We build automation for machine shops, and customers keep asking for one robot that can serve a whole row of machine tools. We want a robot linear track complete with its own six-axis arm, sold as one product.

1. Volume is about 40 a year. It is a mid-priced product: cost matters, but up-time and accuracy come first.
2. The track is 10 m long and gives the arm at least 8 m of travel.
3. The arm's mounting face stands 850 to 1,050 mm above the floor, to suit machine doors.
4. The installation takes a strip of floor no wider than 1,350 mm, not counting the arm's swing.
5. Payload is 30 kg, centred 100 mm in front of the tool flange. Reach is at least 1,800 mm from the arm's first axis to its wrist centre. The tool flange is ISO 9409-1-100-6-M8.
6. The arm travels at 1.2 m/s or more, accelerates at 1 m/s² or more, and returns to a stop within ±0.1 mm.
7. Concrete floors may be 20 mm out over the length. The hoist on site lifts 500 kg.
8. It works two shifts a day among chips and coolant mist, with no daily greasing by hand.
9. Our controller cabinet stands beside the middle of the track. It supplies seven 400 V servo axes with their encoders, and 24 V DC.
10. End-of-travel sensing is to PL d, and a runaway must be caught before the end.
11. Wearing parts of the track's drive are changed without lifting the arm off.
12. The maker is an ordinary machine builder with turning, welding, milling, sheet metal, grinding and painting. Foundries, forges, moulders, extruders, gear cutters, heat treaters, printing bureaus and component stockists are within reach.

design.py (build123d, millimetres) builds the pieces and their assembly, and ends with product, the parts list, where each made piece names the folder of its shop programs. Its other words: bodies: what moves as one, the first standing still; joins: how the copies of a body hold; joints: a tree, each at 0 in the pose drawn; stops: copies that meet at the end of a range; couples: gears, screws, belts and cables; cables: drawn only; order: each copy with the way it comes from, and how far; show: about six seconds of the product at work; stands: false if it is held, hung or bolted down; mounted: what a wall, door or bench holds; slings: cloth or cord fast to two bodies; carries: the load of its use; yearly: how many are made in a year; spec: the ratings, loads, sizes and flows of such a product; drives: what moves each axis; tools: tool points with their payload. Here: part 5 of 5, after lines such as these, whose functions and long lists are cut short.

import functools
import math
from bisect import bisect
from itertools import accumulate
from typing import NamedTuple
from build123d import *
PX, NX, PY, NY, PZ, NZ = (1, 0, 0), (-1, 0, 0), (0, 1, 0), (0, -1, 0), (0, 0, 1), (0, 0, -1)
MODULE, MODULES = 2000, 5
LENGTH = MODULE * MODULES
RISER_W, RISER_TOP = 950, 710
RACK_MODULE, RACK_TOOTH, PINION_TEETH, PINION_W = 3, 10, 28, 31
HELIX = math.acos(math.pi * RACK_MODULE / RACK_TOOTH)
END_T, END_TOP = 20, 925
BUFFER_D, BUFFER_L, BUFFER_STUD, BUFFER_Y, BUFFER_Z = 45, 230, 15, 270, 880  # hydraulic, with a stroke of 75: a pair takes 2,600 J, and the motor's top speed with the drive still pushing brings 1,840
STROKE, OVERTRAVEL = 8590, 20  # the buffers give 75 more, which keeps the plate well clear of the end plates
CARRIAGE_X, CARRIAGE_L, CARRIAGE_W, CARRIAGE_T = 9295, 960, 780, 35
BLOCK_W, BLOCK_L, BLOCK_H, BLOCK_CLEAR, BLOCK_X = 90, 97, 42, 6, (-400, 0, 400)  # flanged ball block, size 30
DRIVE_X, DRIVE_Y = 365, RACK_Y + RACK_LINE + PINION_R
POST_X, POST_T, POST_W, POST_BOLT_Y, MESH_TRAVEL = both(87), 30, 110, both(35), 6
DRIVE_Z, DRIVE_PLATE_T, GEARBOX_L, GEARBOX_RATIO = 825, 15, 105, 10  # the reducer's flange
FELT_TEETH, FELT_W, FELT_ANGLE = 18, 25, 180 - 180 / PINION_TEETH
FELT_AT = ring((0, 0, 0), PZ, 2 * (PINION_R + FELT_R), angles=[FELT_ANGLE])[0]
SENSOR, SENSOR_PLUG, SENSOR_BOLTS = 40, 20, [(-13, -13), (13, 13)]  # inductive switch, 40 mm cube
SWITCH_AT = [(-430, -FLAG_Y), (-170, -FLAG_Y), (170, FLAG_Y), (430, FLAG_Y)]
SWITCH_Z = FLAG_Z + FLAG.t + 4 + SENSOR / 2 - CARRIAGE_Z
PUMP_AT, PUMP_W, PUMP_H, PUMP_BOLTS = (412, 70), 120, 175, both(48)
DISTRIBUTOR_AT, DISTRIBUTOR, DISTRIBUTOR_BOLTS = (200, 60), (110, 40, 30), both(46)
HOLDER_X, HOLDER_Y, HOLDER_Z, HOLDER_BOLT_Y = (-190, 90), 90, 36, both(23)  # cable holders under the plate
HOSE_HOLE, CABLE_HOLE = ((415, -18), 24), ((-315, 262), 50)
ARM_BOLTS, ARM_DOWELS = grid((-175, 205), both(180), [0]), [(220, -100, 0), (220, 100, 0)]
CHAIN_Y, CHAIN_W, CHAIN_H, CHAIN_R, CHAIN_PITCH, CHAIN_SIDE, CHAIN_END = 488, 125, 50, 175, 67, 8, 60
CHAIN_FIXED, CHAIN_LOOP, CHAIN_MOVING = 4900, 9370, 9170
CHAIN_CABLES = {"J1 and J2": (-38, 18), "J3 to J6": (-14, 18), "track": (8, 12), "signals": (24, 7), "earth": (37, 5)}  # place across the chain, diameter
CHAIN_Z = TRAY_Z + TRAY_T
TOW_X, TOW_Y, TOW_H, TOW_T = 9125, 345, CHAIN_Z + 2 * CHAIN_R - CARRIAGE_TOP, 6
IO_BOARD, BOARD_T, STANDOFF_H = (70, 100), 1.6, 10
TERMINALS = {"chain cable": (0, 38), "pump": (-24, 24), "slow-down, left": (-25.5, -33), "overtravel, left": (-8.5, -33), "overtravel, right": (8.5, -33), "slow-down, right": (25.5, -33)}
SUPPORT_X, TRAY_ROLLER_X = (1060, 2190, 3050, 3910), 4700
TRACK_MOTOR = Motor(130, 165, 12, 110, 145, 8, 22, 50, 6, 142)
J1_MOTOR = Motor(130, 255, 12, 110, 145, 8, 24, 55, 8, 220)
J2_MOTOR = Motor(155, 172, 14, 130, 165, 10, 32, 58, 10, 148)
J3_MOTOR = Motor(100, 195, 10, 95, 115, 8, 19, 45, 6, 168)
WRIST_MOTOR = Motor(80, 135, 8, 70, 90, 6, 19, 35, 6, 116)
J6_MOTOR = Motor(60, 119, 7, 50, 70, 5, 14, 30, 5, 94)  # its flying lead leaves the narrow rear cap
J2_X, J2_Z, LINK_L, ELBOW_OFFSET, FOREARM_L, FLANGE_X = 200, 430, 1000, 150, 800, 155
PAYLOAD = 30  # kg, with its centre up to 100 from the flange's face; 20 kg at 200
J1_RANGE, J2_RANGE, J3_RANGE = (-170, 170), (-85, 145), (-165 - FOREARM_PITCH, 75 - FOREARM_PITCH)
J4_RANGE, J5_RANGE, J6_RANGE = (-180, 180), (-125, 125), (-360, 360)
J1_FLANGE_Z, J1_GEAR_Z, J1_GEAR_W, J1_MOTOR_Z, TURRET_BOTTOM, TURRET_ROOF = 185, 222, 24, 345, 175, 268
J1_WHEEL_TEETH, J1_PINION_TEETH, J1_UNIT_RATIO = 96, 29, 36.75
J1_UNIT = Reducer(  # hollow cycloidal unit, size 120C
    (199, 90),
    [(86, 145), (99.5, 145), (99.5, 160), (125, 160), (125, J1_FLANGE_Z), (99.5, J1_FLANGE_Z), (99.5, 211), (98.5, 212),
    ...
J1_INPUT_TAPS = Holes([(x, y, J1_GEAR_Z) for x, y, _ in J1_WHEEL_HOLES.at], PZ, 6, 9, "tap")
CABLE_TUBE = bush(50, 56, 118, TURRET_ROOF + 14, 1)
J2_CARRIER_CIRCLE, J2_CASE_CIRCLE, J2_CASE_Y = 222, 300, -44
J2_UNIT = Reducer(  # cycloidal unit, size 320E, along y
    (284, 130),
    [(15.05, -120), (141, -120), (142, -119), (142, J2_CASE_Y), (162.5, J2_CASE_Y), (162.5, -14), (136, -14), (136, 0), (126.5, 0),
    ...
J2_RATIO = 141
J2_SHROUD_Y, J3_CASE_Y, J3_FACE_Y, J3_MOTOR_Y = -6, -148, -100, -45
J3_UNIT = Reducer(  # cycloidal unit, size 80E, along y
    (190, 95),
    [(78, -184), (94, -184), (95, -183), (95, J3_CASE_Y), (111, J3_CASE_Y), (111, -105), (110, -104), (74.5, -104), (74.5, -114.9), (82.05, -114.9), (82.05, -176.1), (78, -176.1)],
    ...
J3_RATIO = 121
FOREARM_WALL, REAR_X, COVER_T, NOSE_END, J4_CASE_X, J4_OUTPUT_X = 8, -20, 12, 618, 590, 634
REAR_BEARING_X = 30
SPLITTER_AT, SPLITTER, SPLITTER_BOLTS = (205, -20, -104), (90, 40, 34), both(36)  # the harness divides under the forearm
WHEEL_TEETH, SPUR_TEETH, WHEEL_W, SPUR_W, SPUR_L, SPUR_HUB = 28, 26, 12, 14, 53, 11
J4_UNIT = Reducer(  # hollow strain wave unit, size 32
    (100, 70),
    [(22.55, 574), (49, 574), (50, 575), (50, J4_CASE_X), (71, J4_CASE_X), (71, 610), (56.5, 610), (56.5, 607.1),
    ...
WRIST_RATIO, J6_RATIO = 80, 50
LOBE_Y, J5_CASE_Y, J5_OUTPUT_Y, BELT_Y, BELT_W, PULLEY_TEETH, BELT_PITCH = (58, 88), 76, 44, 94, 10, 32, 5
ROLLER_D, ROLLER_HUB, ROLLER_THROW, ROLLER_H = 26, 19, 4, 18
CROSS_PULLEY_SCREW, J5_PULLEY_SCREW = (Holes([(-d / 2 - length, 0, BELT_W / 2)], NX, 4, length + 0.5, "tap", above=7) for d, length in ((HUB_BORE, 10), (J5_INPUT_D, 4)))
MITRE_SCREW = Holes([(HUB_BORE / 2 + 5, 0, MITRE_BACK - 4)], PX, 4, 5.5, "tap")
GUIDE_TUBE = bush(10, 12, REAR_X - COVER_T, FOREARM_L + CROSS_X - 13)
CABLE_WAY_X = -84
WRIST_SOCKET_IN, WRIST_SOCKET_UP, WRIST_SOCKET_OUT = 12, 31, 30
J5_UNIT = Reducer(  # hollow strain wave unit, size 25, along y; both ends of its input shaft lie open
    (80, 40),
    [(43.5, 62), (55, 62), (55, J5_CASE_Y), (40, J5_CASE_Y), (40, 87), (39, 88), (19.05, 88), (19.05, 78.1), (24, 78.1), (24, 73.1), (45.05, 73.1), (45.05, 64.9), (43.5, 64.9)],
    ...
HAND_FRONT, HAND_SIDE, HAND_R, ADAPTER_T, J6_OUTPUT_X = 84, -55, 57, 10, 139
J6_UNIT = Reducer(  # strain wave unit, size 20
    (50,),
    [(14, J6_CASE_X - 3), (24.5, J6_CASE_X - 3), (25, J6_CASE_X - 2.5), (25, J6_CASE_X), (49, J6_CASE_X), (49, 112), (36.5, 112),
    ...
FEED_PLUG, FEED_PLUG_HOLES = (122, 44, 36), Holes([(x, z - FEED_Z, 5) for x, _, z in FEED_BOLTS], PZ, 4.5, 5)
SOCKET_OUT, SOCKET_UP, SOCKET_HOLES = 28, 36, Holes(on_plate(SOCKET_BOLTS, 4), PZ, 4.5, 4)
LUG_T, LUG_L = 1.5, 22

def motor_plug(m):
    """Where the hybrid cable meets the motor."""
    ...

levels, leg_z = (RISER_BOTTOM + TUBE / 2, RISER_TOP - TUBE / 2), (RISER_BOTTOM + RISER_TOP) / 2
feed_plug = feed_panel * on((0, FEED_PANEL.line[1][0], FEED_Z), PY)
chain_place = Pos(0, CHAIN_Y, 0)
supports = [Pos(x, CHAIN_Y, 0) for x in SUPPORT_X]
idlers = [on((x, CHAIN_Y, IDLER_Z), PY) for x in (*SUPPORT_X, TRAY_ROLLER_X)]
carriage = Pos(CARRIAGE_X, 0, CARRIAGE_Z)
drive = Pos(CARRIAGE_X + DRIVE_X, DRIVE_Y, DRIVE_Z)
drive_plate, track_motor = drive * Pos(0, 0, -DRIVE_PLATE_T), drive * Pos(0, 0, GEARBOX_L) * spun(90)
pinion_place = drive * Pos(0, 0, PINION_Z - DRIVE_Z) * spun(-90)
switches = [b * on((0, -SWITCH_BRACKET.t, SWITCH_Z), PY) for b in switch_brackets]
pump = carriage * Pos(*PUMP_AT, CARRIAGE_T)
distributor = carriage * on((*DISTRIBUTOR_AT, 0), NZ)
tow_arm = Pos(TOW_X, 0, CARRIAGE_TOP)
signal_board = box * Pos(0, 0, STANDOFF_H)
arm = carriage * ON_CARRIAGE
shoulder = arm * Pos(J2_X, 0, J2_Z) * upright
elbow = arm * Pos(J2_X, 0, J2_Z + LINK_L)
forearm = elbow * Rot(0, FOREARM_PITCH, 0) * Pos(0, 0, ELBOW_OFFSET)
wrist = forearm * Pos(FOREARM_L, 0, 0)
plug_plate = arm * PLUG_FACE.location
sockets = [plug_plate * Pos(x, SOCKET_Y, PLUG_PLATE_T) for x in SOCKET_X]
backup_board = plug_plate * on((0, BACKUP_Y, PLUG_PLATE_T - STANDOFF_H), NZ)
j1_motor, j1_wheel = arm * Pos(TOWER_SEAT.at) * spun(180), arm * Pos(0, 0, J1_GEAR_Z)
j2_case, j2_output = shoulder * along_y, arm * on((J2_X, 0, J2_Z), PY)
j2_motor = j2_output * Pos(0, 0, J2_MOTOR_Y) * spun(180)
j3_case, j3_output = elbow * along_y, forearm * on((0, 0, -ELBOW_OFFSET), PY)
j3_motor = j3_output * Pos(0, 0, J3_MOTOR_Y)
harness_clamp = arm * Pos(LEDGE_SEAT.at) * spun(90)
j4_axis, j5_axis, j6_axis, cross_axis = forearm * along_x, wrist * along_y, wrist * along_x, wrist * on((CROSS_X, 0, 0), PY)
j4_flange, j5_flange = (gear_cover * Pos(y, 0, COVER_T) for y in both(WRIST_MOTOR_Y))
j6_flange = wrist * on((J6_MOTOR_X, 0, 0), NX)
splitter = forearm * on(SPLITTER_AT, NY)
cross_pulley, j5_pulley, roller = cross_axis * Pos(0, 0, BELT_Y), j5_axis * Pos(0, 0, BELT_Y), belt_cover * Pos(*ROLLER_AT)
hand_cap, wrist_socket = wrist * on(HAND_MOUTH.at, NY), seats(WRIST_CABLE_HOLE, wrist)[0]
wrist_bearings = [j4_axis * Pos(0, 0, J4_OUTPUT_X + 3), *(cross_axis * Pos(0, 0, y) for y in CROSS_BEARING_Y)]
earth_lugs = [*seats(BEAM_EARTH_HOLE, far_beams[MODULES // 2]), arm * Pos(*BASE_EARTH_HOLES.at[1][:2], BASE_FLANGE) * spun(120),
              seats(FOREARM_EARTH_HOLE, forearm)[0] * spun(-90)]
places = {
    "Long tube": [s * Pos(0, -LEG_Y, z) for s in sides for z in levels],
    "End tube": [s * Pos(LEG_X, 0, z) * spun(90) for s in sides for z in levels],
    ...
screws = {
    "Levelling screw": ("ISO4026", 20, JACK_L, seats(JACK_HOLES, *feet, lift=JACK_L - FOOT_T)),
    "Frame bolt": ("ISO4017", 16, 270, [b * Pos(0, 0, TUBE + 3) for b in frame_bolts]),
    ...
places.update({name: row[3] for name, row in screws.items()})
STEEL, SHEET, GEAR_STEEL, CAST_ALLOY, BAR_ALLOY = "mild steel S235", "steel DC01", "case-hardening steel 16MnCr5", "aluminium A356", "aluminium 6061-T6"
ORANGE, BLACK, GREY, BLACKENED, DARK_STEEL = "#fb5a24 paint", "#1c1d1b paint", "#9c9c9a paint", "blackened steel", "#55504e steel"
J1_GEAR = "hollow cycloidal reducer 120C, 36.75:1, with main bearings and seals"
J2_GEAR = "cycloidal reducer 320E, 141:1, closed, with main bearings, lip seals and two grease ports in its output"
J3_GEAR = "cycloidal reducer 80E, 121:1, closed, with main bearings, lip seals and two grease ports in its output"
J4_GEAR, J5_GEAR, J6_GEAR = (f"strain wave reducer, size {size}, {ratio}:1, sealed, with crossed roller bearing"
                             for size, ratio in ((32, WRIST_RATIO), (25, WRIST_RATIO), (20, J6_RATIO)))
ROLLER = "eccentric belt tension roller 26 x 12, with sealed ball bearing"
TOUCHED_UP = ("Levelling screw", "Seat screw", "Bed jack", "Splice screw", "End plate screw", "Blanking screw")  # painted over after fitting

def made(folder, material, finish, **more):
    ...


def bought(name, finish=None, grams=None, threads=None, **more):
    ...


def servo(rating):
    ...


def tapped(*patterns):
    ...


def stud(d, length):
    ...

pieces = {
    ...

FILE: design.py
    "Stop sleeve": bought("polyurethane tube spring 40 x 19.5 x 35, 90 Shore A", "black rubber", 40, material="TPU"),
    "J1 seal": bought("rotary shaft seal 56 x 72 x 8", "black rubber", 25, material="rubber NBR"),
    "Plug plate": made("plug_plate", STEEL, BLACK),
    "Base socket": bought("keyed panel socket with angled plug, 500 V 30 A, 50 A peak", "zinc", 350),
    "Plate standoff": bought("STANDOFF M3x10"),
    "Backup board": made("backup_board", "FR4", "green"),
    "J1 case": bought(J1_GEAR, "steel", 8500),
    "J1 output": bought(J1_GEAR, "steel", 10000, tapped(J1_UNIT.output_holes[0])),
    "J1 input": bought(J1_GEAR, "steel", 1000, tapped(J1_INPUT_TAPS)),
    "J1 wheel": made("j1_wheel", GEAR_STEEL, "steel"),
    "J1 pinion": made("j1_pinion", GEAR_STEEL, "steel"),
    "J1 bearing inner": bought("ball bearing 6009-2RZ, 45 x 75 x 16", "steel", 95),
    "J1 bearing outer": bought("ball bearing 6009-2RZ, 45 x 75 x 16", "steel", 150),
    "J1 motor": bought(servo("3 kW 9.8 Nm 400 V 9 A, 130 flange"), BLACK, 10500),
    "J1 rotor": bought(servo("3 kW 9.8 Nm 400 V 9 A, 130 flange"), "steel", 3200),
    "Turret": made("turret", "cast iron", ORANGE),
    "Cable tube": made("cable_tube", STEEL, BLACKENED),
    "J2 case": bought(J2_GEAR, "steel", 13000),
    "J2 output": bought(J2_GEAR, "steel", 30300, tapped(J2_UNIT.output_holes[0])),
    "J2 input": bought(J2_GEAR, "steel", 1000),
    "J2 motor": bought(servo("5 kW 16 Nm 400 V 15 A, 3000 rpm rated and 4500 at most, 155 flange"), BLACK, 12000),
    "J2 rotor": bought(servo("5 kW 16 Nm 400 V 15 A, 3000 rpm rated and 4500 at most, 155 flange"), "steel", 3600),
    "J2 buffer": bought("solid polyurethane buffer 50 x 30, M10 stud", "black rubber", 90, stud(10, BUFFER_STUD), material="TPU"),
    "Lower arm": made("lower_arm", CAST_ALLOY, ORANGE),
    "J3 case": bought(J3_GEAR, ORANGE, 5200),
    "J3 output": bought(J3_GEAR, "steel", 7400, tapped(J3_UNIT.output_holes[0])),
    "J3 input": bought(J3_GEAR, "steel", 500),
    "J3 motor": bought(servo("2 kW 6.4 Nm 400 V 6 A, 100 flange"), BLACK, 5200),
    "J3 rotor": bought(servo("2 kW 6.4 Nm 400 V 6 A, 100 flange"), "steel", 1500),
    "J3 dowel": bought("hardened diamond locating pin 10 x 30, shank p6", "steel", 15),
    "J3 output washer": bought("hardened washer ISO 7092 10, 300 HV", BLACKENED, 2),
    "Forearm": made("forearm", CAST_ALLOY, ORANGE),
    "Gear cover": made("gear_cover", BAR_ALLOY, ORANGE),
    "Cover dowel": bought("ISO2338 6x20"),
    "Cover diamond pin": bought("hardened diamond locating pin 6 x 20, shank p6", "steel", 3),
    "Harness splitter": bought("moulded connector block of the harness, with four keyed outlets and an earth terminal", "black plastic", 200),
    "Wrist motor": bought(servo("750 W 2.4 Nm 400 V 2.6 A, 80 flange"), BLACK, 2300),
    "Wrist rotor": bought(servo("750 W 2.4 Nm 400 V 2.6 A, 80 flange"), "steel", 600),
    "Wrist pinion": made("wrist_pinion", GEAR_STEEL, "steel"),
    "J4 wheel": made("j4_wheel", GEAR_STEEL, "steel"),
    "J5 wheel": made("j5_wheel", GEAR_STEEL, "steel"),
    "J4 shaft": made("j4_shaft", "steel C45", "steel"),
    "J5 shaft": made("j5_shaft", "steel C45", "steel"),
    "Guide tube": made("guide_tube", "stainless steel 304", "stainless steel"),
    "Guide bush": bought("polymer flanged plain bush 12 x 14 x 10", "#e8dfb0 plastic", 1),
    "J4 bearing inner": bought("ball bearing 6907-2RS, 35 x 55 x 10", "steel", 30),
    "J4 bearing outer": bought("ball bearing 6907-2RS, 35 x 55 x 10", "steel", 45),
    "J5 bearing inner": bought("BEARING 6804"),
    "J5 bearing outer": bought("BEARING 6804"),
    "J4 case": bought(J4_GEAR, ORANGE, 1400),
    "J4 output": bought(J4_GEAR, ORANGE, 1300, tapped(J4_UNIT.output_holes[0])),
    "J4 input": bought(J4_GEAR, "steel", 440),
    "Wrist": made("wrist", CAST_ALLOY, ORANGE),
    "Wrist dowel": bought("hardened diamond locating pin 6 x 18, shank p6", "steel", 3),
    "Wrist bearing inner": bought("BEARING 6204"),
    "Wrist bearing outer": bought("BEARING 6204"),
    "Mitre gear": bought("ground mitre gear, case-hardened, module 2, 20 teeth, bore 19", "steel", 70, tapped(MITRE_SCREW)),
    "Cross shaft": made("cross_shaft", "steel C45", "steel"),
    "Cross key": bought("parallel key DIN 6885 A 6 x 6 x 14", "steel", 4),
    "Bearing retainer": made("bearing_retainer", SHEET, "zinc steel"),
    "Cross pulley": bought("plain toothed pulley 32-5M, bore 19 with keyway", "steel", 150, tapped(CROSS_PULLEY_SCREW)),
    "J5 pulley": bought("flanged toothed pulley 32-5M, bore 38", "steel", 85, tapped(J5_PULLEY_SCREW)),
    "Belt": bought("toothed belt 395-5M-10", "black rubber", 15, material="rubber CR"),
    "Roller hub": bought(ROLLER, "steel", 40),
    "Tension roller": bought(ROLLER, "steel", 20),
    "Lead guard": made("lead_guard", "PA12", "#d8d8d0 plastic"),
    "Belt cover": made("belt_cover", "PA12", ORANGE),
    "J5 case": bought(J5_GEAR, "steel", 650),
    "J5 output": bought(J5_GEAR, "steel", 570, tapped(*J5_UNIT.output_holes)),
    "J5 input": bought(J5_GEAR, "steel", 220),
    "Hand": made("hand", CAST_ALLOY, ORANGE),
    "Hand cap": made("hand_cap", "PA12", ORANGE),
    "Motor adapter": made("motor_adapter", BAR_ALLOY, ORANGE),
    "J6 motor": bought(servo("400 W 1.3 Nm 400 V 1.5 A, 60 flange, flying lead"), BLACK, 1200),
    "J6 rotor": bought(servo("400 W 1.3 Nm 400 V 1.5 A, 60 flange, flying lead"), "steel", 300),
    "J6 case": bought(J6_GEAR, ORANGE, 560),
    "J6 output": bought(J6_GEAR, "steel", 300, tapped(J6_UNIT.output_holes[0])),
    "J6 input": bought(J6_GEAR, "steel", 120),
    "Tool flange": made("tool_flange", "steel C45", BLACKENED),
    "Flange dowel": bought("hardened diamond locating pin 6 x 16, shank p6", "steel", 3),
    **{name: bought(f"{standard} M{d}x{length}", ORANGE if name in TOUCHED_UP else BLACKENED) for name, (standard, d, length, _) in screws.items()},
}


def copies(*names):
    """A name with a number is one copy; a bare name stands for all of them."""
    return [copy for name in names for copy in ([f"{name}-{k + 1}" for k in range(len(places[name]))] if name in places else [name])]


def place_of(copy):
    name, number = copy.rsplit("-", 1)
    return places[name][int(number) - 1]


def point(frame, at=(0, 0, 0)):
    return [round(v, 3) for v in (frame * Pos(at)).position]


def heading(frame, way=PZ, length=1):
    return [round(length * v, 6) + 0.0 for v in (frame * Pos(Vector(way).normalized())).position - frame.position]


def joined(how, name, *others, count=1):
    """Each copy of a piece with the nearest copies of the others."""
    spots = {copy: place_of(copy).position for copy in copies(name, *others)}
    return [[copy, other, how] for copy in copies(name) for other in sorted(copies(*others), key=lambda c: (spots[c] - spots[copy]).length)[:count]]


def hinge(name, on_body, moves, frame, span=None):
    return {"name": name, "type": "hinge", "on": on_body, "moves": moves, "at": point(frame), "axis": heading(frame), **({"range": list(span)} if span else {})}


def couple(follows, driver, ratio, follower_copy, driver_copy, unit=False):
    return {"follows": follows, "drive": driver, "ratio": ratio, "between": [follower_copy, driver_copy], **({"unit": True} if unit else {})}


def servo_drive(joint, motor, rotor, rated, peak, speed, **more):
    return {"joint": joint, "by": [motor, rotor], "rated": rated, "peak": peak, "speed": speed, "brake": True, **more}


bodies = {
    "track": [],
    **{f"support roller {k}": [copy] for k, copy in enumerate(copies("Support roller"), 1)},
    "carriage": copies(
        "Guide block", "Carriage plate", "Drive post", "Drive plate", "Slot washer", "Push block", "Push nut", "Stop block",
        "Gearbox case", "Track motor", "Felt axle", "Switch bracket", "Limit switch",
        "Grease pump", "Grease distributor", "Tow arm", "Junction box", "Box lid", "Lid seal", "Clinch nut", "Box standoff", "Signal board",
        "Cable gland", "Gland nut", "Arm base", "Base dowel", "Base diamond pin", "Eye bolt", "Stop pin-1", "Stop sleeve-1", "J1 seal", "J1 grease plug",
        "Plug plate", "Base socket", "Plate standoff", "Backup board", "J1 output", "Chain head screw", "Block screw",
        "Slot screw", "Drive post screw", "Gearbox screw", "Track motor screw", "Push block screw",
        "Push screw", "Stop block screw", "Switch bracket screw", "Limit switch screw", "Pump screw",
        "Distributor screw", "Tow arm screw", "Box screw", "Lid screw", "Signal board screw", "Base screw",
        "Plug plate screw", "Socket screw", "Backup board screw", "J1 output screw",
        "Cable holder", "Holder screw", "Cable grommet", "Hose grommet", "Earth lug-2", "Earth screw-2"),
    "pinion": copies("Gearbox output", "Pinion", "End washer", "Pinion screw"),
    "track rotor": copies("Track rotor", "Gearbox input"),
    "felt gear": copies("Felt gear"),
    "turret": copies("Turret", "J1 case", "J1 motor", "Cable tube", "J2 output", "J2 motor", "J1 case screw",
                     "J1 motor screw", "J2 output screw", "J2 motor screw", "Grease plug-1", "J2 grease plug",
                     "J1 bearing outer", "Tube grommet", "J2 buffer", "Harness clamp", "Clamp screw"),
    "J1 wheel": copies("J1 wheel", "J1 input", "J1 wheel screw"),
    "J1 rotor": copies("J1 rotor", "J1 pinion", "J1 bearing inner", "J1 set screw"),
    "lower arm": copies("Lower arm", "Harness grommet", "Harness boot", "Blanking screw", "J2 case", "J2 case screw", "J3 case", "J3 case screw",
                        "Stop pin-2", "Stop pin-3", "Stop sleeve-2", "Stop sleeve-3"),
    "J2 rotor": copies("J2 rotor", "J2 input"),
    "forearm": copies("Forearm", "J3 output", "J3 motor", "Gear cover", "Cover dowel", "Harness splitter", "Wrist motor", "Guide tube", "J4 bearing outer", "J4 case",
                      "J3 output screw", "J3 motor screw", "Gear cover screw", "Wrist motor screw", "Splitter screw",
                      "J4 case screw", "Grease plug-2", "Grease plug-3", "Gear room plug", "Guide grommet", "Guide liner", "Earth lug-3", "Earth screw-3",
                      "J3 dowel", "Cover diamond pin", "J3 output washer", "J3 grease plug"),
    "J3 rotor": copies("J3 rotor", "J3 input"),
    "J4 rotor": copies("Wrist rotor-1", "Wrist pinion-1", "Wrist set screw-1"),
    "J4 shaft": copies("J4 shaft", "J4 wheel", "J4 input", "J4 bearing inner", "J5 bearing outer"),
    "J5 rotor": copies("Wrist rotor-2", "Wrist pinion-2", "Wrist set screw-2"),
    "J5 shaft": copies("J5 shaft", "J5 wheel", "J5 bearing inner", "Wrist bearing inner-1", "Mitre gear-1", "Mitre set screw-1", "Guide bush"),
    "wrist": copies("Wrist", "J4 output", "Wrist dowel", "Wrist bearing outer", "Bearing retainer", "Belt", "Roller hub", "Roller screw", "Wrist socket", "Belt cover",
                    "J5 case", "J4 output screw", "Retainer screw", "Belt cover screw", "J5 case screw", "Lead guard", "Lead guard screw", "Wrist grease plug"),
    "cross shaft": copies("Cross shaft", "Cross key", "Wrist bearing inner-2", "Wrist bearing inner-3", "Mitre gear-2", "Mitre set screw-2", "Cross pulley", "Cross pulley screw"),
    "J5 pulley": copies("J5 pulley", "J5 pulley screw", "J5 input"),
    "tension roller": copies("Tension roller"),
    "hand": copies("Hand", "J5 output", "Hand cap", "Motor adapter", "J6 motor", "J6 case", "J5 output screw", "Hand cap screw", "J6 motor screw", "J6 case screw"),
    "J6 rotor": copies("J6 rotor", "J6 input"),
    "flange": copies("Tool flange", "J6 output", "Flange dowel", "Tool flange screw"),
}

BEAMS = ("Near beam", "Far beam")
# Welds: MAG, fillets of 4 mm throat all round the tubes, stitched along pads and deck; butt welds at the mitres and sleeves, ground flush.
# Glue: the backing of tapes, lips and foam, retaining compound on the two tubes and the stop pins, and epoxy that seals the guide liner and the wrist socket in.
# Faces that close a grease room get liquid gasket, and all screws threadlocker.
# Dowels, keys, seals, bushes, clinched parts, plugs and grommets are sold oversize for their holes, and drawn at the holes' sizes
joins = [
    *joined("weld", "End tube", "Long tube", count=2), *joined("weld", "Cross tube", "Long tube", count=2),
    *joined("weld", "End leg", "Long tube", count=2), *joined("weld", "End leg", "End tube", count=2),
    *joined("weld", "Leg sleeve", "End leg"), *joined("weld", "Middle leg", "Long tube", count=2), *joined("weld", "Foot", "Long tube"),
    *joined("weld", "Foot gusset", "Foot"), *joined("weld", "Foot gusset", "Long tube"), *joined("weld", "Seat", "Long tube"),
    *joined("weld", "Sleeper", *BEAMS, count=2), *joined("weld", "Beam cap", *BEAMS), *joined("weld", "Splice cap", *BEAMS), *joined("weld", "Bed gusset", "Sleeper"),
    *joined("weld", "Bed gusset", *BEAMS), *joined("weld", "Rail pad", *BEAMS),
    *joined("weld", "Sleeper", "Rack seat"), *joined("weld", "Rib", "Sleeper"), *joined("weld", "Rib", "Deck"),
    *joined("weld", "Deck", "Far beam"), *joined("weld", "Deck", "Rack seat"),
    *joined("press", "Splice dowel", "Splice cap", count=2), *joined("press", "Rack pin", "Rack seat"),
    *joined("glue", "End rail", "Rail tape"), *joined("glue", "Middle rail", "Rail tape"),
    *joined("glue", "Near guard", "Sealing lip"), *joined("glue", "Far guard", "Sealing lip"),
    *joined("glue", "Cable tube", "Turret"), *joined("glue", "Guide tube", "Gear cover"), *joined("glue", "Lid seal", "Box lid"),
    *joined("glue", "Guide liner", "Guide tube"), *joined("glue", "Wrist socket", "Wrist"),
    *joined("glue", "Stop pin-1", "Arm base"), *joined("glue", "Stop pin-2", "Lower arm"), *joined("glue", "Stop pin-3", "Lower arm"),
    *(join for pair in (
        ("Deck plug", "Deck"), ("Cable grommet", "Carriage plate"), ("Hose grommet", "Carriage plate"), ("Harness grommet", "Lower arm"), ("Guide grommet", "Guide tube"),
        ("Harness boot", "Lower arm"), ("Tube grommet", "Cable tube"),
        ("Clinch nut", "Junction box"), ("Box standoff", "Junction box"), ("Plate standoff", "Plug plate"), ("Base dowel", "Carriage plate"),
        ("Base diamond pin", "Carriage plate"), ("Cover diamond pin", "Forearm"), ("J1 seal", "Arm base"), ("Stop sleeve", "Stop pin"),
        ("J1 bearing inner", "J1 pinion"), ("J1 bearing outer", "Turret"), ("J3 dowel", "Forearm"), ("Flange dowel", "Tool flange"), ("Cross key", "Cross shaft"),
        ("Cover dowel", "Forearm"), ("Wrist dowel", "Wrist"), ("J4 bearing inner", "J4 shaft"),
        ("J4 wheel", "J4 shaft"), ("J4 input", "J4 shaft"),
        ("J5 bearing inner", "J5 shaft"), ("J5 wheel", "J5 shaft"), ("Wrist bearing inner-1", "J5 shaft"),
        ("Mitre gear-1", "J5 shaft"), ("Guide bush", "J5 shaft"), ("Wrist bearing outer", "Wrist"),
        ("Wrist bearing inner-2", "Cross shaft"), ("Wrist bearing inner-3", "Cross shaft"), ("Mitre gear-2", "Cross shaft"),
        ("J5 pulley", "J5 input")) for join in joined("press", *pair)),
]

TRAVEL = (-STROKE - OVERTRAVEL, OVERTRAVEL)
joints = [
    {"name": "track", "type": "slide", "on": "track", "moves": "carriage", "at": point(carriage), "axis": list(PX), "range": list(TRAVEL)},
    *(hinge(f"support roller {k}", "track", f"support roller {k}", idler) for k, idler in enumerate(idlers, 1)),
    hinge("pinion", "carriage", "pinion", pinion_place), hinge("track rotor", "carriage", "track rotor", track_motor),
    hinge("felt gear", "carriage", "felt gear", places["Felt gear"][0]),
    hinge("J1", "carriage", "turret", arm * Pos(0, 0, J1_FLANGE_Z), J1_RANGE), hinge("J1 wheel", "turret", "J1 wheel", j1_wheel), hinge("J1 rotor", "turret", "J1 rotor", j1_motor),
    hinge("J2", "turret", "lower arm", j2_output * Pos(0, 0, J2_CASE_Y), J2_RANGE), hinge("J2 rotor", "turret", "J2 rotor", j2_motor),
    hinge("J3", "lower arm", "forearm", j3_output * Pos(0, 0, J3_CASE_Y), J3_RANGE), hinge("J3 rotor", "forearm", "J3 rotor", j3_motor),
    hinge("J4", "forearm", "wrist", j4_axis * Pos(0, 0, NOSE_END), J4_RANGE), hinge("J4 shaft", "forearm", "J4 shaft", j4_axis * Pos(0, 0, REAR_BEARING_X)),
    hinge("J4 rotor", "forearm", "J4 rotor", j4_flange * Rot(180, 0, 0)),
    hinge("J5", "wrist", "hand", j5_axis * Pos(0, 0, LOBE_Y[0]), J5_RANGE), hinge("J5 pulley", "wrist", "J5 pulley", j5_axis * Pos(0, 0, BELT_Y)),
    hinge("cross shaft", "wrist", "cross shaft", wrist_bearings[1]),
    hinge("tension roller", "wrist", "tension roller", roller * Pos(0, 0, ROLLER_H / 2)), hinge("J5 shaft", "wrist", "J5 shaft", wrist_bearings[0]),
    hinge("J5 rotor", "forearm", "J5 rotor", j5_flange * Rot(180, 0, 0)),
    hinge("J6", "hand", "flange", j6_axis * Pos(0, 0, J6_OUTPUT_X), J6_RANGE), hinge("J6 rotor", "hand", "J6 rotor", j6_flange * Rot(180, 0, 0)),
]

couples = [
    couple("pinion", "track", -360 / (PINION_TEETH * RACK_TOOTH), "Pinion-1", "Half rack-1"),
    couple("track rotor", "pinion", GEARBOX_RATIO, "Gearbox input-1", "Gearbox output-1", True),
    couple("felt gear", "pinion", -PINION_TEETH / FELT_TEETH, "Felt gear-1", "Pinion-1"),
    couple("J1 wheel", "J1", -J1_UNIT_RATIO, "J1 input-1", "J1 case-1", True), couple("J1 rotor", "J1 wheel", -J1_WHEEL_TEETH / J1_PINION_TEETH, "J1 pinion-1", "J1 wheel-1"),
    couple("J2 rotor", "J2", 1 - J2_RATIO, "J2 input-1", "J2 case-1", True), couple("J3 rotor", "J3", J3_RATIO - 1, "J3 input-1", "J3 output-1", True),
    couple("J4 shaft", "J4", -WRIST_RATIO, "J4 input-1", "J4 output-1", True), couple("J4 rotor", "J4 shaft", -WHEEL_TEETH / SPUR_TEETH, "Wrist pinion-1", "J4 wheel-1"),
    couple("J5 pulley", "J5", -WRIST_RATIO, "J5 input-1", "J5 output-1", True),
    {"follows": "cross shaft", "drive": "J5 pulley", "between": ["Cross pulley-1", "J5 pulley-1"], "belt": "Belt-1"},
    {"follows": "tension roller", "drive": "J5 pulley", "between": ["Tension roller-1", "J5 pulley-1"], "belt": "Belt-1", "crossed": True},
    couple("J5 shaft", "cross shaft", 1, "Mitre gear-1", "Mitre gear-2"),
    # The J5 shaft also goes round with the wrist, so the controller turns its motor by the same ratio with J4; that second term is left out here
    couple("J5 rotor", "J5 shaft", -WHEEL_TEETH / SPUR_TEETH, "Wrist pinion-2", "J5 wheel-1"),
    couple("J6 rotor", "J6", -J6_RATIO, "J6 input-1", "J6 output-1", True),
]

# At full reach the controller holds J2 to 8 rad/s2, which keeps the tilt on the bearings of J1 under their 3,920 N m; the peak of J2 stays under the 7,840 that they bear in a stop
drives = [  # N on the track and N m on the arm, each the lesser of what the gearing bears and the motor gives through it: 95% on the track, 80% cycloidal, 70% strain wave
    servo_drive("track", "Track motor-1", "Track rotor-1", 1350, 4000, 1400), servo_drive("J1", "J1 motor-1", "J1 rotor-1", 950, 2850, 180),
    servo_drive("J2", "J2 motor-1", "J2 rotor-1", 1790, 5370, 170),
    servo_drive("J3", "J3 motor-1", "J3 rotor-1", 610, 1840, 180), servo_drive("J4", "Wrist motor-1", "Wrist rotor-1", 140, 395, 350),
    servo_drive("J5", "Wrist motor-2", "Wrist rotor-2", 82, 178, 350, **{"with": "J4"}), servo_drive("J6", "J6 motor-1", "J6 rotor-1", 33, 73, 500),
]


# ---- Cables and grease lines ----
# Supplies, from the controller's cabinet at the feed connector; the cabinet holds the main switch, the breakers, the braking resistor and the stop button:
#   seven servo amplifiers, 400 V three-phase; peak currents: track 18 A, J1 27 A, J2 45 A, J3 18 A, J4 and J5 8 A, J6 4.5 A; each trips on overload
#   24 V DC, 6 A, for the seven brakes, each on an output of its own; they close when it drops
#   5 V DC, 1 A, for the seven absolute encoders; with the power off, the 3.6 V cell on the backup board keeps the arm's count, and one in the cabinet the track's
#   24 V DC, 2 A, for the signal board, which fuses the limit switches and switches the grease pump
# Each motor has one hybrid cable for its phases, earth, brake and encoder: 2.5 mm2 on J1 and J2, 1.5 on the track and J3, 0.75 on J4 and J5, 0.34 on J6.
# The track motor's cable runs straight through the chain. One socket of the base serves J1 and J2, the other J3 to J6, by way of the splitter.
# Earth wires of 6 mm2 go from the feed connector to screws of their own on the bed and on the arm's base; the harness's earth core has one on the forearm.
# The faces under the lugs are scraped bare.
# Both outputs of each limit switch go by the signal board and the 12-core signal cable to a two-channel input of the cabinet's safety controller, as do those of the stop button.
# An overtravel switch takes the torque off all drives and closes the brakes; so does a slow-down switch, after a powered stop, if it is passed faster than 0.75 m/s.
# A key switch on the cabinet lets the carriage creep back off an overtravel switch. The right slow-down switch is also the track's home.
# The harness is clamped on the turret, and a loop of 780 behind the lower arm gives J2 its range, which needs 680.
# At the elbow 520 of it lie between boot and splitter, so that it bends on more than 3.5 diameters over the whole range of J3.
# The J6 lead is drawn through the guide tube with bare contacts, which then go into the wrist's socket; the motor's flying lead plugs in there, under the belt cover.
# The robot works inside the user's fence, whose gate is in the same stop circuit; the controller keeps the tool clear of the track and the floor.

def cable(d, *legs, finish="black rubber"):
    return {"d": d, "finish": finish, "through": [spot for leg in legs for spot in leg]}


def via(body_name, frame, *spots):
    """Places (x, y, z, direction) in a frame that a body carries."""
    return [[body_name, point(frame, spot[:3]), heading(frame, spot[3])] for spot in spots]


def into_motor(body_name, frame, motor):
    return via(body_name, frame, (*motor_plug(motor), NX))

def through_chain(y):
    low, high = CHAIN_Z + CHAIN_H / 2, CHAIN_Z + CHAIN_H / 2 + 2 * CHAIN_R
    return [*via("track", feed_plug, (-y, 0, FEED_PLUG[2], PZ)), *via("track", chain_place, *((x, y, low, PX) for x in (TRAY_ROLLER_X, CHAIN_FIXED, CHAIN_LOOP))),
            *via("carriage", chain_place, (CHAIN_LOOP + CHAIN_R, y, low + CHAIN_R, PZ), (CHAIN_LOOP, y, high, NX), (CHAIN_MOVING, y, high, NX))]


def chain_cable(name, *legs, **more):
    y, d = CHAIN_CABLES[name]
    return cable(d, through_chain(y), *legs, **more)


def on_carriage(*spots):
    return via("carriage", carriage, *spots)


def from_terminal(name, k, *over):
    """From a terminal of the signal board out through gland k."""
    return [*via("carriage", signal_board, (*TERMINALS[name], BOARD_T, PZ), *over), *via("carriage", places["Cable gland"][k], (0, 0, -8, PZ), (0, 0, 26, PZ))]


def reverse(spots):
    return [[body_name, at, [0.0 - v for v in way]] for body_name, at, way in spots[::-1]]


def down_the_hole(dx, dy):
    (x, y), _ = CABLE_HOLE
    return on_carriage((x + dx, y + dy, CARRIAGE_T + 20, NZ), (x + dx, y + dy, 10, NZ))


def through_holders(dy, dz):
    return on_carriage(*((x, HOLDER_Y + dy, dz - HOLDER_Z, PX) for x in HOLDER_X))


def into_lug(body_name, k):
    return via(body_name, earth_lugs[k], (LUG_L, 0, 3.5, NX))


def into_switch(k):
    return via("carriage", switches[k], (0, 0, SENSOR_PLUG, NZ))


def up_the_tube(socket, x, y):
    return [*via("carriage", sockets[socket], (0, 0, -16, NZ)), *via("carriage", arm, (x - 55, y, 42, (3, 0, 1)), (x, y, CABLE_TUBE[0][1], PZ)),
            *via("turret", arm, (x, y, CABLE_TUBE[-1][1], PZ))]


def behind_elbow(x, y):
    return via("forearm", forearm, (x, -37, SPLITTER_AT[2] - SPLITTER[1] / 2, NZ), (x - 30, y - 20, -175, (-1, 1, 0)), (80, y, -100, (-3, 0, 1)), (0, y, -82, NX))


grease = {"finish": "#d8d8d0 plastic"}
earth = {"finish": "#9ab52a plastic"}
cables = [
    *(chain_cable(name, via("carriage", tow_arm, (x, TOW_Y + 20, TOW_H + 30, NY)), via("carriage", sockets[k], (0, SOCKET_UP, SOCKET_OUT, NY)))
      for k, name, x in ((1, "J1 and J2", -25), (0, "J3 to J6", -80))),
    chain_cable("track", on_carriage((-315, 400, 250, NY)), down_the_hole(-4, -12), through_holders(-5, 0),
                on_carriage((200, -10, -45, (2, -1, 0)), (DRIVE_X - 20, -50, -40, (2, -1, 1)), (DRIVE_X, -75, 10, PZ), (DRIVE_X, -50, 110, PZ)),
                into_motor("carriage", track_motor, TRACK_MOTOR)),
    chain_cable("signals", on_carriage((-330, 450, 250, (0, -1, -1))), reverse(from_terminal("chain cable", 5, (25, 10, 40, (1, -2, 0))))),
    chain_cable("earth", via("carriage", tow_arm, (20, TOW_Y + 20, TOW_H + 20, NY), (35, TOW_Y - 30, 120, NZ)), into_lug("carriage", 1), **earth),
    cable(5, via("track", feed_plug, (36, -15, FEED_PLUG[2], PZ)),
          via("track", earth_lugs[0], (40, -132, 32, NZ), (50, -112, 10, PY), (50, -25, 10, PY)), into_lug("track", 0), **earth),
    cable(5, from_terminal("slow-down, left", 0), down_the_hole(-13, 11), on_carriage((-340, 200, -30, NY), (SWITCH_AT[0][0], -100, SWITCH_Z, NY)), into_switch(0)),
    cable(5, from_terminal("overtravel, left", 2), down_the_hole(12, 10), on_carriage((-300, 200, -30, NY), (SWITCH_AT[1][0], -100, SWITCH_Z, NY)), into_switch(1)),
    cable(5, from_terminal("overtravel, right", 3), down_the_hole(4, 16), through_holders(8, 0), on_carriage((140, 110, SWITCH_Z, (2, 1, 0))), into_switch(2)),
    cable(5, from_terminal("slow-down, right", 4), down_the_hole(-5, 16), through_holders(5, -7), on_carriage((360, 105, SWITCH_Z, PX)), into_switch(3)),
    cable(5, from_terminal("pump", 1, (-32, -5, 36, NY)), down_the_hole(15, 1), through_holders(5, 7),
          on_carriage((280, 95, -45, PX), (HOSE_HOLE[0][0] - 5, HOSE_HOLE[0][1], -5, PZ), (HOSE_HOLE[0][0] - 5, HOSE_HOLE[0][1], 60, PZ)),
          via("carriage", pump, (0, 12 - PUMP_W / 2, 85, PY))),

    *(cable(4, via("carriage", backup_board, (36, 3 * k - 1.5, BOARD_T + 6, PZ), (18, 26 + 5 * k, 36, NX)), via("carriage", socket, (0, 11, -16, PZ)))
      for k, socket in enumerate(sockets)),
    cable(13, up_the_tube(1, -9, 11), via("turret", arm, (-20, 60, 360, (0, 2, 3)), (-194, 96, 462, (-4, -1, 1)), (-260, 21, 539, (2, -3, 3))), into_motor("turret", j1_motor, J1_MOTOR)),
    cable(13, up_the_tube(1, 9, 11), via("turret", arm, (-3, 98, 352, (-1, 5, 0)), (20, 184, 420, (3, 1, 2))), into_motor("turret", j2_motor, J2_MOTOR)),
    cable(18, up_the_tube(0, 0, -12), via("turret", arm, (-14, 20, 400, (0, 1, 2)), (2, 156, 514, (3, 1, 5))),
          via("turret", harness_clamp, (50, 0, HOLDER_Z, NX), (0, 0, HOLDER_Z, NX)),
          via("turret", arm, (10, -70, 590, (-3, -2, -1)), (-125, -130, 555, (-4, -1, 0))), via("lower arm", arm, (-230, -190, 640, PZ), (-140, -215, 730, PX)),
          via("lower arm", shoulder, (300, -215, 130, NZ), (300, -215, 70, NZ), (400, -222, 0, PX), (860, -208, 0, PX),
          (937, -230, 0, (1, -1, 0)), (968, -261, 0, (1, -1, 0)), (1060, -330, -100, (1, 0, -5))),
          via("forearm", elbow, (220, -240, 35, (1, 5, -2))), via("forearm", splitter, (0, 0, SPLITTER[2], NZ))),
    cable(12, via("forearm", forearm, (225, -37, -124, NZ), (215, 25, -190, PY), (150, 123, -160, (-3, 1, 1))), into_motor("forearm", j3_motor, J3_MOTOR)),
    cable(5, via("forearm", forearm, (174, -30, -121, NZ), (174, -30, -150, NZ), (157, -27, -168, NX)), into_lug("forearm", 2), **earth),
    cable(9, behind_elbow(210, 38), via("forearm", forearm, (-85, 38, -95, NX), (-135, -5, -112, (-1, -2, 0))), into_motor("forearm", places["Wrist motor"][0], WRIST_MOTOR)),
    cable(9, behind_elbow(198, 64), via("forearm", forearm, (-105, 58, -100, NX)), into_motor("forearm", places["Wrist motor"][1], WRIST_MOTOR)),
    cable(7, behind_elbow(186, 51), via("forearm", forearm, (-85, 0, -50, PZ), (GUIDE_TUBE[0][1] - 10, 0, 0, PX), (GUIDE_TUBE[-1][1], 0, 0, PX)),
          via("wrist", wrist, (CABLE_WAY_X - 24, 0, 0, PX), (CABLE_WAY_X, 24, 0, PY)), via("wrist", wrist_socket, (0, 0, -WRIST_SOCKET_IN, PZ))),
    cable(7, via("wrist", wrist_socket, (WRIST_SOCKET_OUT, 0, WRIST_SOCKET_UP, PX)),
          via("wrist", wrist, (-28, 119, 15, (3, 0, 5)), (7, 119, 43, PX), (45, 122, -6, (-1, 1, -4)), (16, 126, -23, (-4, -1, 1)), (0, 113, -8, (-1, -5, 4)), (0, 92, 0, NY), (-4, 50, 0, (-1, -4, 0))),
          into_motor("hand", j6_flange, J6_MOTOR)),

    cable(6, via("carriage", pump, (10, 12 - PUMP_W / 2, 45, NY)), on_carriage((HOSE_HOLE[0][0] + 5, HOSE_HOLE[0][1], 20, NZ), (360, 30, -20, (-2, 1, 0))),
          via("carriage", distributor, (DISTRIBUTOR[0] / 2 - 19, 0, 20, NX)), **grease),
    *(cable(4, via("carriage", distributor, (x / 20, -s * DISTRIBUTOR[1] / 2, 15, (0, -s, 0))),
            on_carriage(*[(u, s * 135, -12, NX) for u in (120, lane + 25)] * (x < 0), *((lane, s * y, -12, (0, s, 0)) for y in (160, 290))),
            via("carriage", guide, (BLOCK_L / 2 + 12, 0, 33, NX)), **grease)
      for (x, lane, s), guide in zip(((x, lane, s) for x, lane in zip(BLOCK_X, (-260, 115, 240)) for s in (-1, 1)), places["Guide block"])),
    cable(4, via("carriage", distributor, (0, 0, DISTRIBUTOR[2], PZ)),
          via("carriage", drive, (FELT_AT[0], 100, 25, NY), (FELT_AT[0], 73, -10, NZ), (FELT_AT[0], 73, -35, NZ),
              (FELT_AT[0], 50, -56, NY), (FELT_AT[0], FELT_AT[1] + 10, -56, NY)), **grease),
]


# ---- Order of assembly ----

def put(*names, way=PZ, travel=150, frame=Location(), module=None):
    chosen = [c for c in copies(*names) if module is None or int(place_of(c).position.X // MODULE) == module]
    return {"put": chosen, "from": heading(frame, way), "travel": travel}


def along_own(*names, way=PZ, travel=None):
    """Screws, pins and the like come along their own axes: one step for each direction."""
    steps = {}
    for copy in copies(*names):
        length = travel or screws[copy.rsplit("-", 1)[0]][2] + 5
        steps.setdefault((*heading(place_of(copy), way), length), []).append(copy)
    return [{"put": chosen, "from": list(key[:3]), "travel": key[3]} for key, chosen in steps.items()]


def group(name, *steps):
    return {"group": name, "steps": list(steps)}


def at_height(name, z):
    return [copy for copy in copies(name) if abs(place_of(copy).position.Z - z) < 1]


def riser_steps(k):
    frame_ring = lambda z: [put(*at_height(name, z), module=k) for name in ("Long tube", "End tube", "Cross tube")]
    return [group(f"riser {k + 1}", put("Foot", module=k), *frame_ring(levels[0]), put("Foot gusset", module=k),
                  put("End leg", "Middle leg", module=k), put("Leg sleeve", way=PX, module=k),
                  *frame_ring(levels[1]), put("Seat", module=k)),
            put(f"@riser {k + 1}", travel=RISER_TOP + 50)]


def bed_steps(k):
    welded = [put(*names, module=k) for names in (["Sleeper"], BEAMS, ["Beam cap", "Splice cap"], ["Bed gusset"], ["Rack seat", "Rib"], ["Deck"], ["Rail pad"])]
    dowels = [put("Splice dowel", way=PX, travel=30, module=k - 1)] * (k > 0)
    return [*dowels, group(f"bed {k + 1}", *welded), {"put": [f"@bed {k + 1}"], "path": [[20, 0, 0], [0, 0, 200]]}]


def one_by_one(*names, **how):
    return [put(copy, **how) for copy in copies(*names)]


def unit(prefix):
    return [f"{prefix} {part}" for part in ("case", "output", "input")]


def bearing(name, k=1):
    return [f"{name} bearing {side}-{k}" for side in ("inner", "outer")]


def with_roller(holder, k):
    return group(f"roller {k}", put(holder), put(f"Roller axle-{k}", f"Support roller-{k}", travel=110), *along_own(f"Axle screw-{2 * k - 1}", f"Axle screw-{2 * k}"))


track_steps = [
    put("Sole plate"), *(step for k in range(MODULES) for step in riser_steps(k)), *along_own("Levelling screw"), put("Levelling nut", travel=30),
    *along_own("Frame washer", travel=10), *along_own("Frame bolt"), *along_own("Frame nut", travel=30), put("Anchor", travel=60),
    put("Shim", travel=10), *(step for k in range(MODULES) for step in bed_steps(k)), *along_own("Bed jack", "Splice screw", "Seat screw"), *along_own("Deck plug", travel=20),
    put("End rail"), put("Middle rail"), *along_own("Rail screw"), put("Rail tape"), *one_by_one("Rack", "Half rack"), *along_own("Rack screw"), put("Rack pin"),
    *(put(*[c for c in copies("Guide block") if place_of(c).position.X == CARRIAGE_X + x], way=PX, travel=LENGTH - CARRIAGE_X - x + BLOCK_L) for x in BLOCK_X),
]

carriage_steps = [
    group("track drive", put("Drive plate"), put("Drive post"), *along_own("Drive post screw"), put("Gearbox case", "Gearbox output", "Gearbox input"), *along_own("Gearbox screw"),
          put("Pinion", way=NZ, travel=60), put("End washer", way=NZ, travel=20), *along_own("Pinion screw"),
          {**put("Felt gear", "Felt axle", way=NZ, travel=40), "lead": -FELT_TEETH * RACK_TOOTH / math.tan(HELIX), "at": point(places["Felt axle"][0])}),
    group("carriage", put("Carriage plate"), put("Base dowel", "Base diamond pin", travel=40), put("@track drive", way=NZ, travel=250), put("Slot washer", travel=30), *along_own("Slot screw"),
          put("Push block", "Stop block", "Switch bracket", "Grease distributor", "Cable holder", way=NZ), put("Cable grommet", "Hose grommet", travel=50),
          *along_own("Push block screw", "Stop block screw", "Switch bracket screw", "Distributor screw", "Holder screw"),
          *along_own("Push nut", travel=20), *along_own("Push screw"), *along_own("Limit switch", way=NZ, travel=30), *along_own("Limit switch screw")),
    {"put": ["@carriage"], "path": [[0, MESH_TRAVEL + 0.5, 0], [0, 0, 250]]}, *along_own("Block screw"),
    put("Track motor", "Track rotor"), *along_own("Track motor screw"), put("Grease pump"), *along_own("Pump screw"),
    *along_own("Buffer", travel=20), *along_own("Flag", way=PY, travel=20), *along_own("End plate", way=NZ, travel=30), *along_own("End plate screw", "Flag screw"),
    put("Near guard", way=NY), put("Far guard", way=PY), put("Support bar", way=PY), *along_own("Guard screw", "Support bar screw"), put("Sealing lip", travel=5),
    *(step for k in range(1, len(supports) + 1) for step in (with_roller(f"Chain support-{k}", k), put(f"@roller {k}", way=PY))), *along_own("Support screw"),
    put("Tray bracket", way=PY), *along_own("Bracket screw"), with_roller("Tray-1", len(idlers)), *one_by_one(f"@roller {len(idlers)}", "Tray-2", "Tray-3"),
    *along_own("Tray screw"), put("Feed panel"),
    *along_own("Feed panel screw"), *along_own("Feed connector", travel=40), *along_own("Feed connector screw"),
]

wrist_steps = [
    group("J5 line", put("J5 shaft"), put(*bearing("Wrist"), way=PX, frame=wrist, travel=50),
          put("Mitre gear-1", way=PX, frame=wrist, travel=30), *along_own("Mitre set screw-1"), *along_own("Guide bush", travel=20)),
    group("cross line", put("Cross shaft"), put(*bearing("Wrist", 2), way=NY, frame=wrist, travel=40),
          put("Mitre gear-2", way=NY, frame=wrist, travel=30), *along_own("Mitre set screw-2"), put(*bearing("Wrist", 3), way=PY, frame=wrist, travel=40),
          put("Cross key", way=PX, frame=wrist, travel=10)),
    group("wrist", put("Wrist"), *along_own("Wrist dowel", "Wrist grease plug", travel=20), put("@cross line", way=PY, frame=wrist),
          put("Bearing retainer", way=PY, frame=wrist, travel=30), *along_own("Retainer screw"),
          put("@J5 line", way=NX, frame=wrist)),
]

hand_steps = [
    # The pulley is pressed on at the bench, with the hollow input shaft standing on a tube anvil that passes through the output
    group("J5 gearing", put(*unit("J5")), put("J5 pulley", way=PY, frame=wrist, travel=30), *along_own("J5 pulley screw")),
    put("@J5 gearing", way=NY, frame=wrist), *along_own("J5 case screw"), put("Hand", way=NY, frame=wrist), *along_own("J5 output screw"),
    put("Cross pulley", way=PY, frame=wrist, travel=30), *along_own("Cross pulley screw"),
    {"put": ["Belt-1"], "in_place": "wound"},  # the endless belt is hooked over the flanged pulley and slid onto the plain one
    put("Roller hub", "Tension roller", way=PY, frame=wrist, travel=30), *along_own("Roller screw"),
    put("Lead guard", way=PY, frame=wrist, travel=80), *along_own("Lead guard screw"), *along_own("Wrist socket", travel=50),
    group("J6 drive", put("Motor adapter"), put("J6 motor", "J6 rotor", way=NX, frame=wrist, travel=50),
          *along_own("J6 motor screw"), put(*unit("J6"), way=PX, frame=wrist, travel=40)),
    put("@J6 drive", way=PX, frame=wrist), *along_own("J6 case screw"),
    group("flange", put("Tool flange"), put("Flange dowel", way=NX, frame=wrist, travel=40)),
    put("@flange", way=PX, frame=wrist, travel=40), *along_own("Tool flange screw"),
    put("Belt cover", way=PY, frame=wrist, travel=50), *along_own("Belt cover screw"), put("Hand cap", way=NY, frame=wrist, travel=20), *along_own("Hand cap screw"),
]

arm_steps = [
    group("J1 gearing", put(*unit("J1")), put("J1 wheel", travel=30), *along_own("J1 wheel screw")),
    group("J1 pinion", put("J1 pinion"), put(*bearing("J1"), travel=90)),
    group("J1 drive", put("J1 motor", "J1 rotor"), put("@J1 pinion", way=NZ, travel=60), *along_own("J1 set screw")),
    group("cable tube", put("Cable tube"), *along_own("Tube grommet", travel=20)),
    group("guide tube", put("Guide tube"), *along_own("Guide liner", travel=20)),
    group("plugs", put("Plug plate"), *along_own("Plate standoff", way=NZ, travel=20), *along_own("Backup board", travel=20),
          *along_own("Backup board screw"), *along_own("Base socket", travel=30), *along_own("Socket screw", travel=60)),
    group("base", put("Arm base"), put("J1 seal", travel=60), *along_own("Stop pin-1", "Eye bolt", "J1 grease plug", travel=40), *along_own("Stop sleeve-1", travel=40)),
    group("link", put("Lower arm"), *along_own("Harness grommet", "Harness boot", "Blanking screw", travel=50), put(*unit("J2"), *unit("J3"), way=PY, frame=arm),
          *along_own("J2 case screw", "J3 case screw"), *along_own("Stop pin-2", "Stop pin-3", travel=40), *along_own("Stop sleeve-2", "Stop sleeve-3", travel=40)),
    group("J4 line", put(*unit("J4")), put("J4 shaft", way=NX, frame=forearm, travel=40)),
    *(group(f"wrist drive {k}", put(f"Wrist motor-{k}", f"Wrist rotor-{k}"), put(f"Wrist pinion-{k}", way=PX, frame=forearm, travel=60), *along_own(f"Wrist set screw-{k}"))
      for k in (1, 2)),
    group("wrist motors", put("Gear cover"), *along_own("Grease plug-2", "Grease plug-3"),
          *one_by_one("@wrist drive 1", "@wrist drive 2", way=NX, frame=forearm, travel=70), *along_own("Wrist motor screw")),
    *wrist_steps,
    group("forearm", put("Forearm"), *along_own("Gear room plug", "J3 grease plug"), *along_own("Cover dowel", "Cover diamond pin", "J3 dowel", travel=20),
          put("@J4 line", way=PX, frame=forearm, travel=650), *along_own("J4 case screw"),
          put(*bearing("J4"), way=NX, frame=forearm, travel=70),  # each rear bearing is pressed on by its inner ring, once its shaft is in place
          put("J4 wheel", way=NX, frame=forearm, travel=70), put("@wrist", way=PX, frame=forearm, travel=700),
          *along_own("J4 output screw"), put(*bearing("J5"), way=NX, frame=forearm, travel=40), put("J5 wheel", way=NX, frame=forearm, travel=40),
          put("@wrist motors", way=NX, frame=forearm, travel=70), *along_own("Gear cover screw", travel=160),
          put("@guide tube", way=NX, frame=forearm, travel=850), *along_own("Guide grommet", travel=20), *hand_steps,
          *along_own("Harness splitter", travel=60), *along_own("Splitter screw")),
    group("arm", put("Turret"), *along_own("Grease plug-1", "J2 grease plug", "J2 buffer", "Harness clamp", travel=30), *along_own("Clamp screw"),
          put("@cable tube", way=NZ, travel=180), put("@J1 gearing", way=NZ, travel=180), *along_own("J1 case screw"),
          put("@base", way=NZ), *along_own("J1 output screw"), put("@J1 drive", travel=160), *along_own("J1 motor screw"),
          put("@link", way=NY, frame=arm), *along_own("J2 output screw"), put("J2 motor", "J2 rotor", way=PY, frame=arm, travel=170), *along_own("J2 motor screw"),
          put("@forearm", way=PY, frame=arm), *along_own("J3 output washer", travel=80), *along_own("J3 output screw"), put("J3 motor", "J3 rotor", way=PY, frame=arm),
          *along_own("J3 motor screw"), put("@plugs", frame=plug_plate, travel=40), *along_own("Plug plate screw")),
    put("@arm", travel=300),  # the base screws go in from the side, and are tightened with the turret swung out of the way
    *({"put": [copy], "path": [[0, 0, 60], heading(arm, (x, y, 0), 300)]} for copy, (x, y, _) in zip(copies("Base screw"), ARM_BOLTS)),
]

chain_steps = [
    group("lid", put("Box lid"), put("Lid seal", way=NY, travel=80)),
    group("tow arm", put("Junction box"), *along_own("Clinch nut", travel=10), *along_own("Box standoff", way=NZ, travel=20),
          *along_own("Cable gland", travel=20), *along_own("Gland nut", way=NZ, travel=10),
          put("Tow arm", way=NY, travel=20), *along_own("Box screw"), put("Signal board", way=PY, travel=70),
          *along_own("Signal board screw"), put("@lid", way=PY, travel=80), *along_own("Lid screw")),
    put("@tow arm"), *along_own("Tow arm screw"), put("Energy chain", travel=150), *along_own("Chain foot screw", "Chain head screw"), *along_own("Chain nut", travel=20),
    *along_own("Earth lug", travel=10), *along_own("Earth screw"),
]

product = {
    "name": "Robot linear track, 10 m, with a six-axis arm",
    "yearly": 40,
    "pieces": pieces,
    "bodies": bodies,
    "joins": joins,
    "joints": joints,
    "stops": [{"joint": "track", "at": TRAVEL[0], "between": ["Stop block-1", "Buffer-1"]}, {"joint": "track", "at": TRAVEL[1], "between": ["Stop block-3", "Buffer-4"]}],
    "couples": couples,
    "drives": drives,
    "tools": [{"on": "Tool flange-1", "at": point(wrist, (FLANGE_X, 0, 0)), "payload_kg": PAYLOAD}],
    "slings": [["Energy chain-1", "track", "carriage"]],
    "cables": cables,
    "order": [*track_steps, *carriage_steps, *arm_steps, *chain_steps],
    "show": [{"move": {"track": -5200, "J1": 30, "J2": 15, "J3": 10}, "seconds": 2.5},
             {"move": {"J1": -15, "J2": 60, "J3": -10, "J4": 40, "J5": 35, "J6": 120}, "seconds": 1},
             {"move": {"track": -6000, "J4": -40, "J5": 50, "J6": -120}, "seconds": 1},
             {"move": {"track": 0, "J1": 0, "J2": 0, "J3": 0, "J4": 0, "J5": 0, "J6": 0}, "seconds": 2.5}],
    "carries": [{"on": ["Tool flange-1"], "newtons": round(PAYLOAD * 9.81)}],
    "stands": False,
    "mounted": copies("Sole plate", "Anchor"),
    "spec": {"size": [LENGTH + 2 * END_T, None, None], "grams": 3550000, "volts": 400},
}
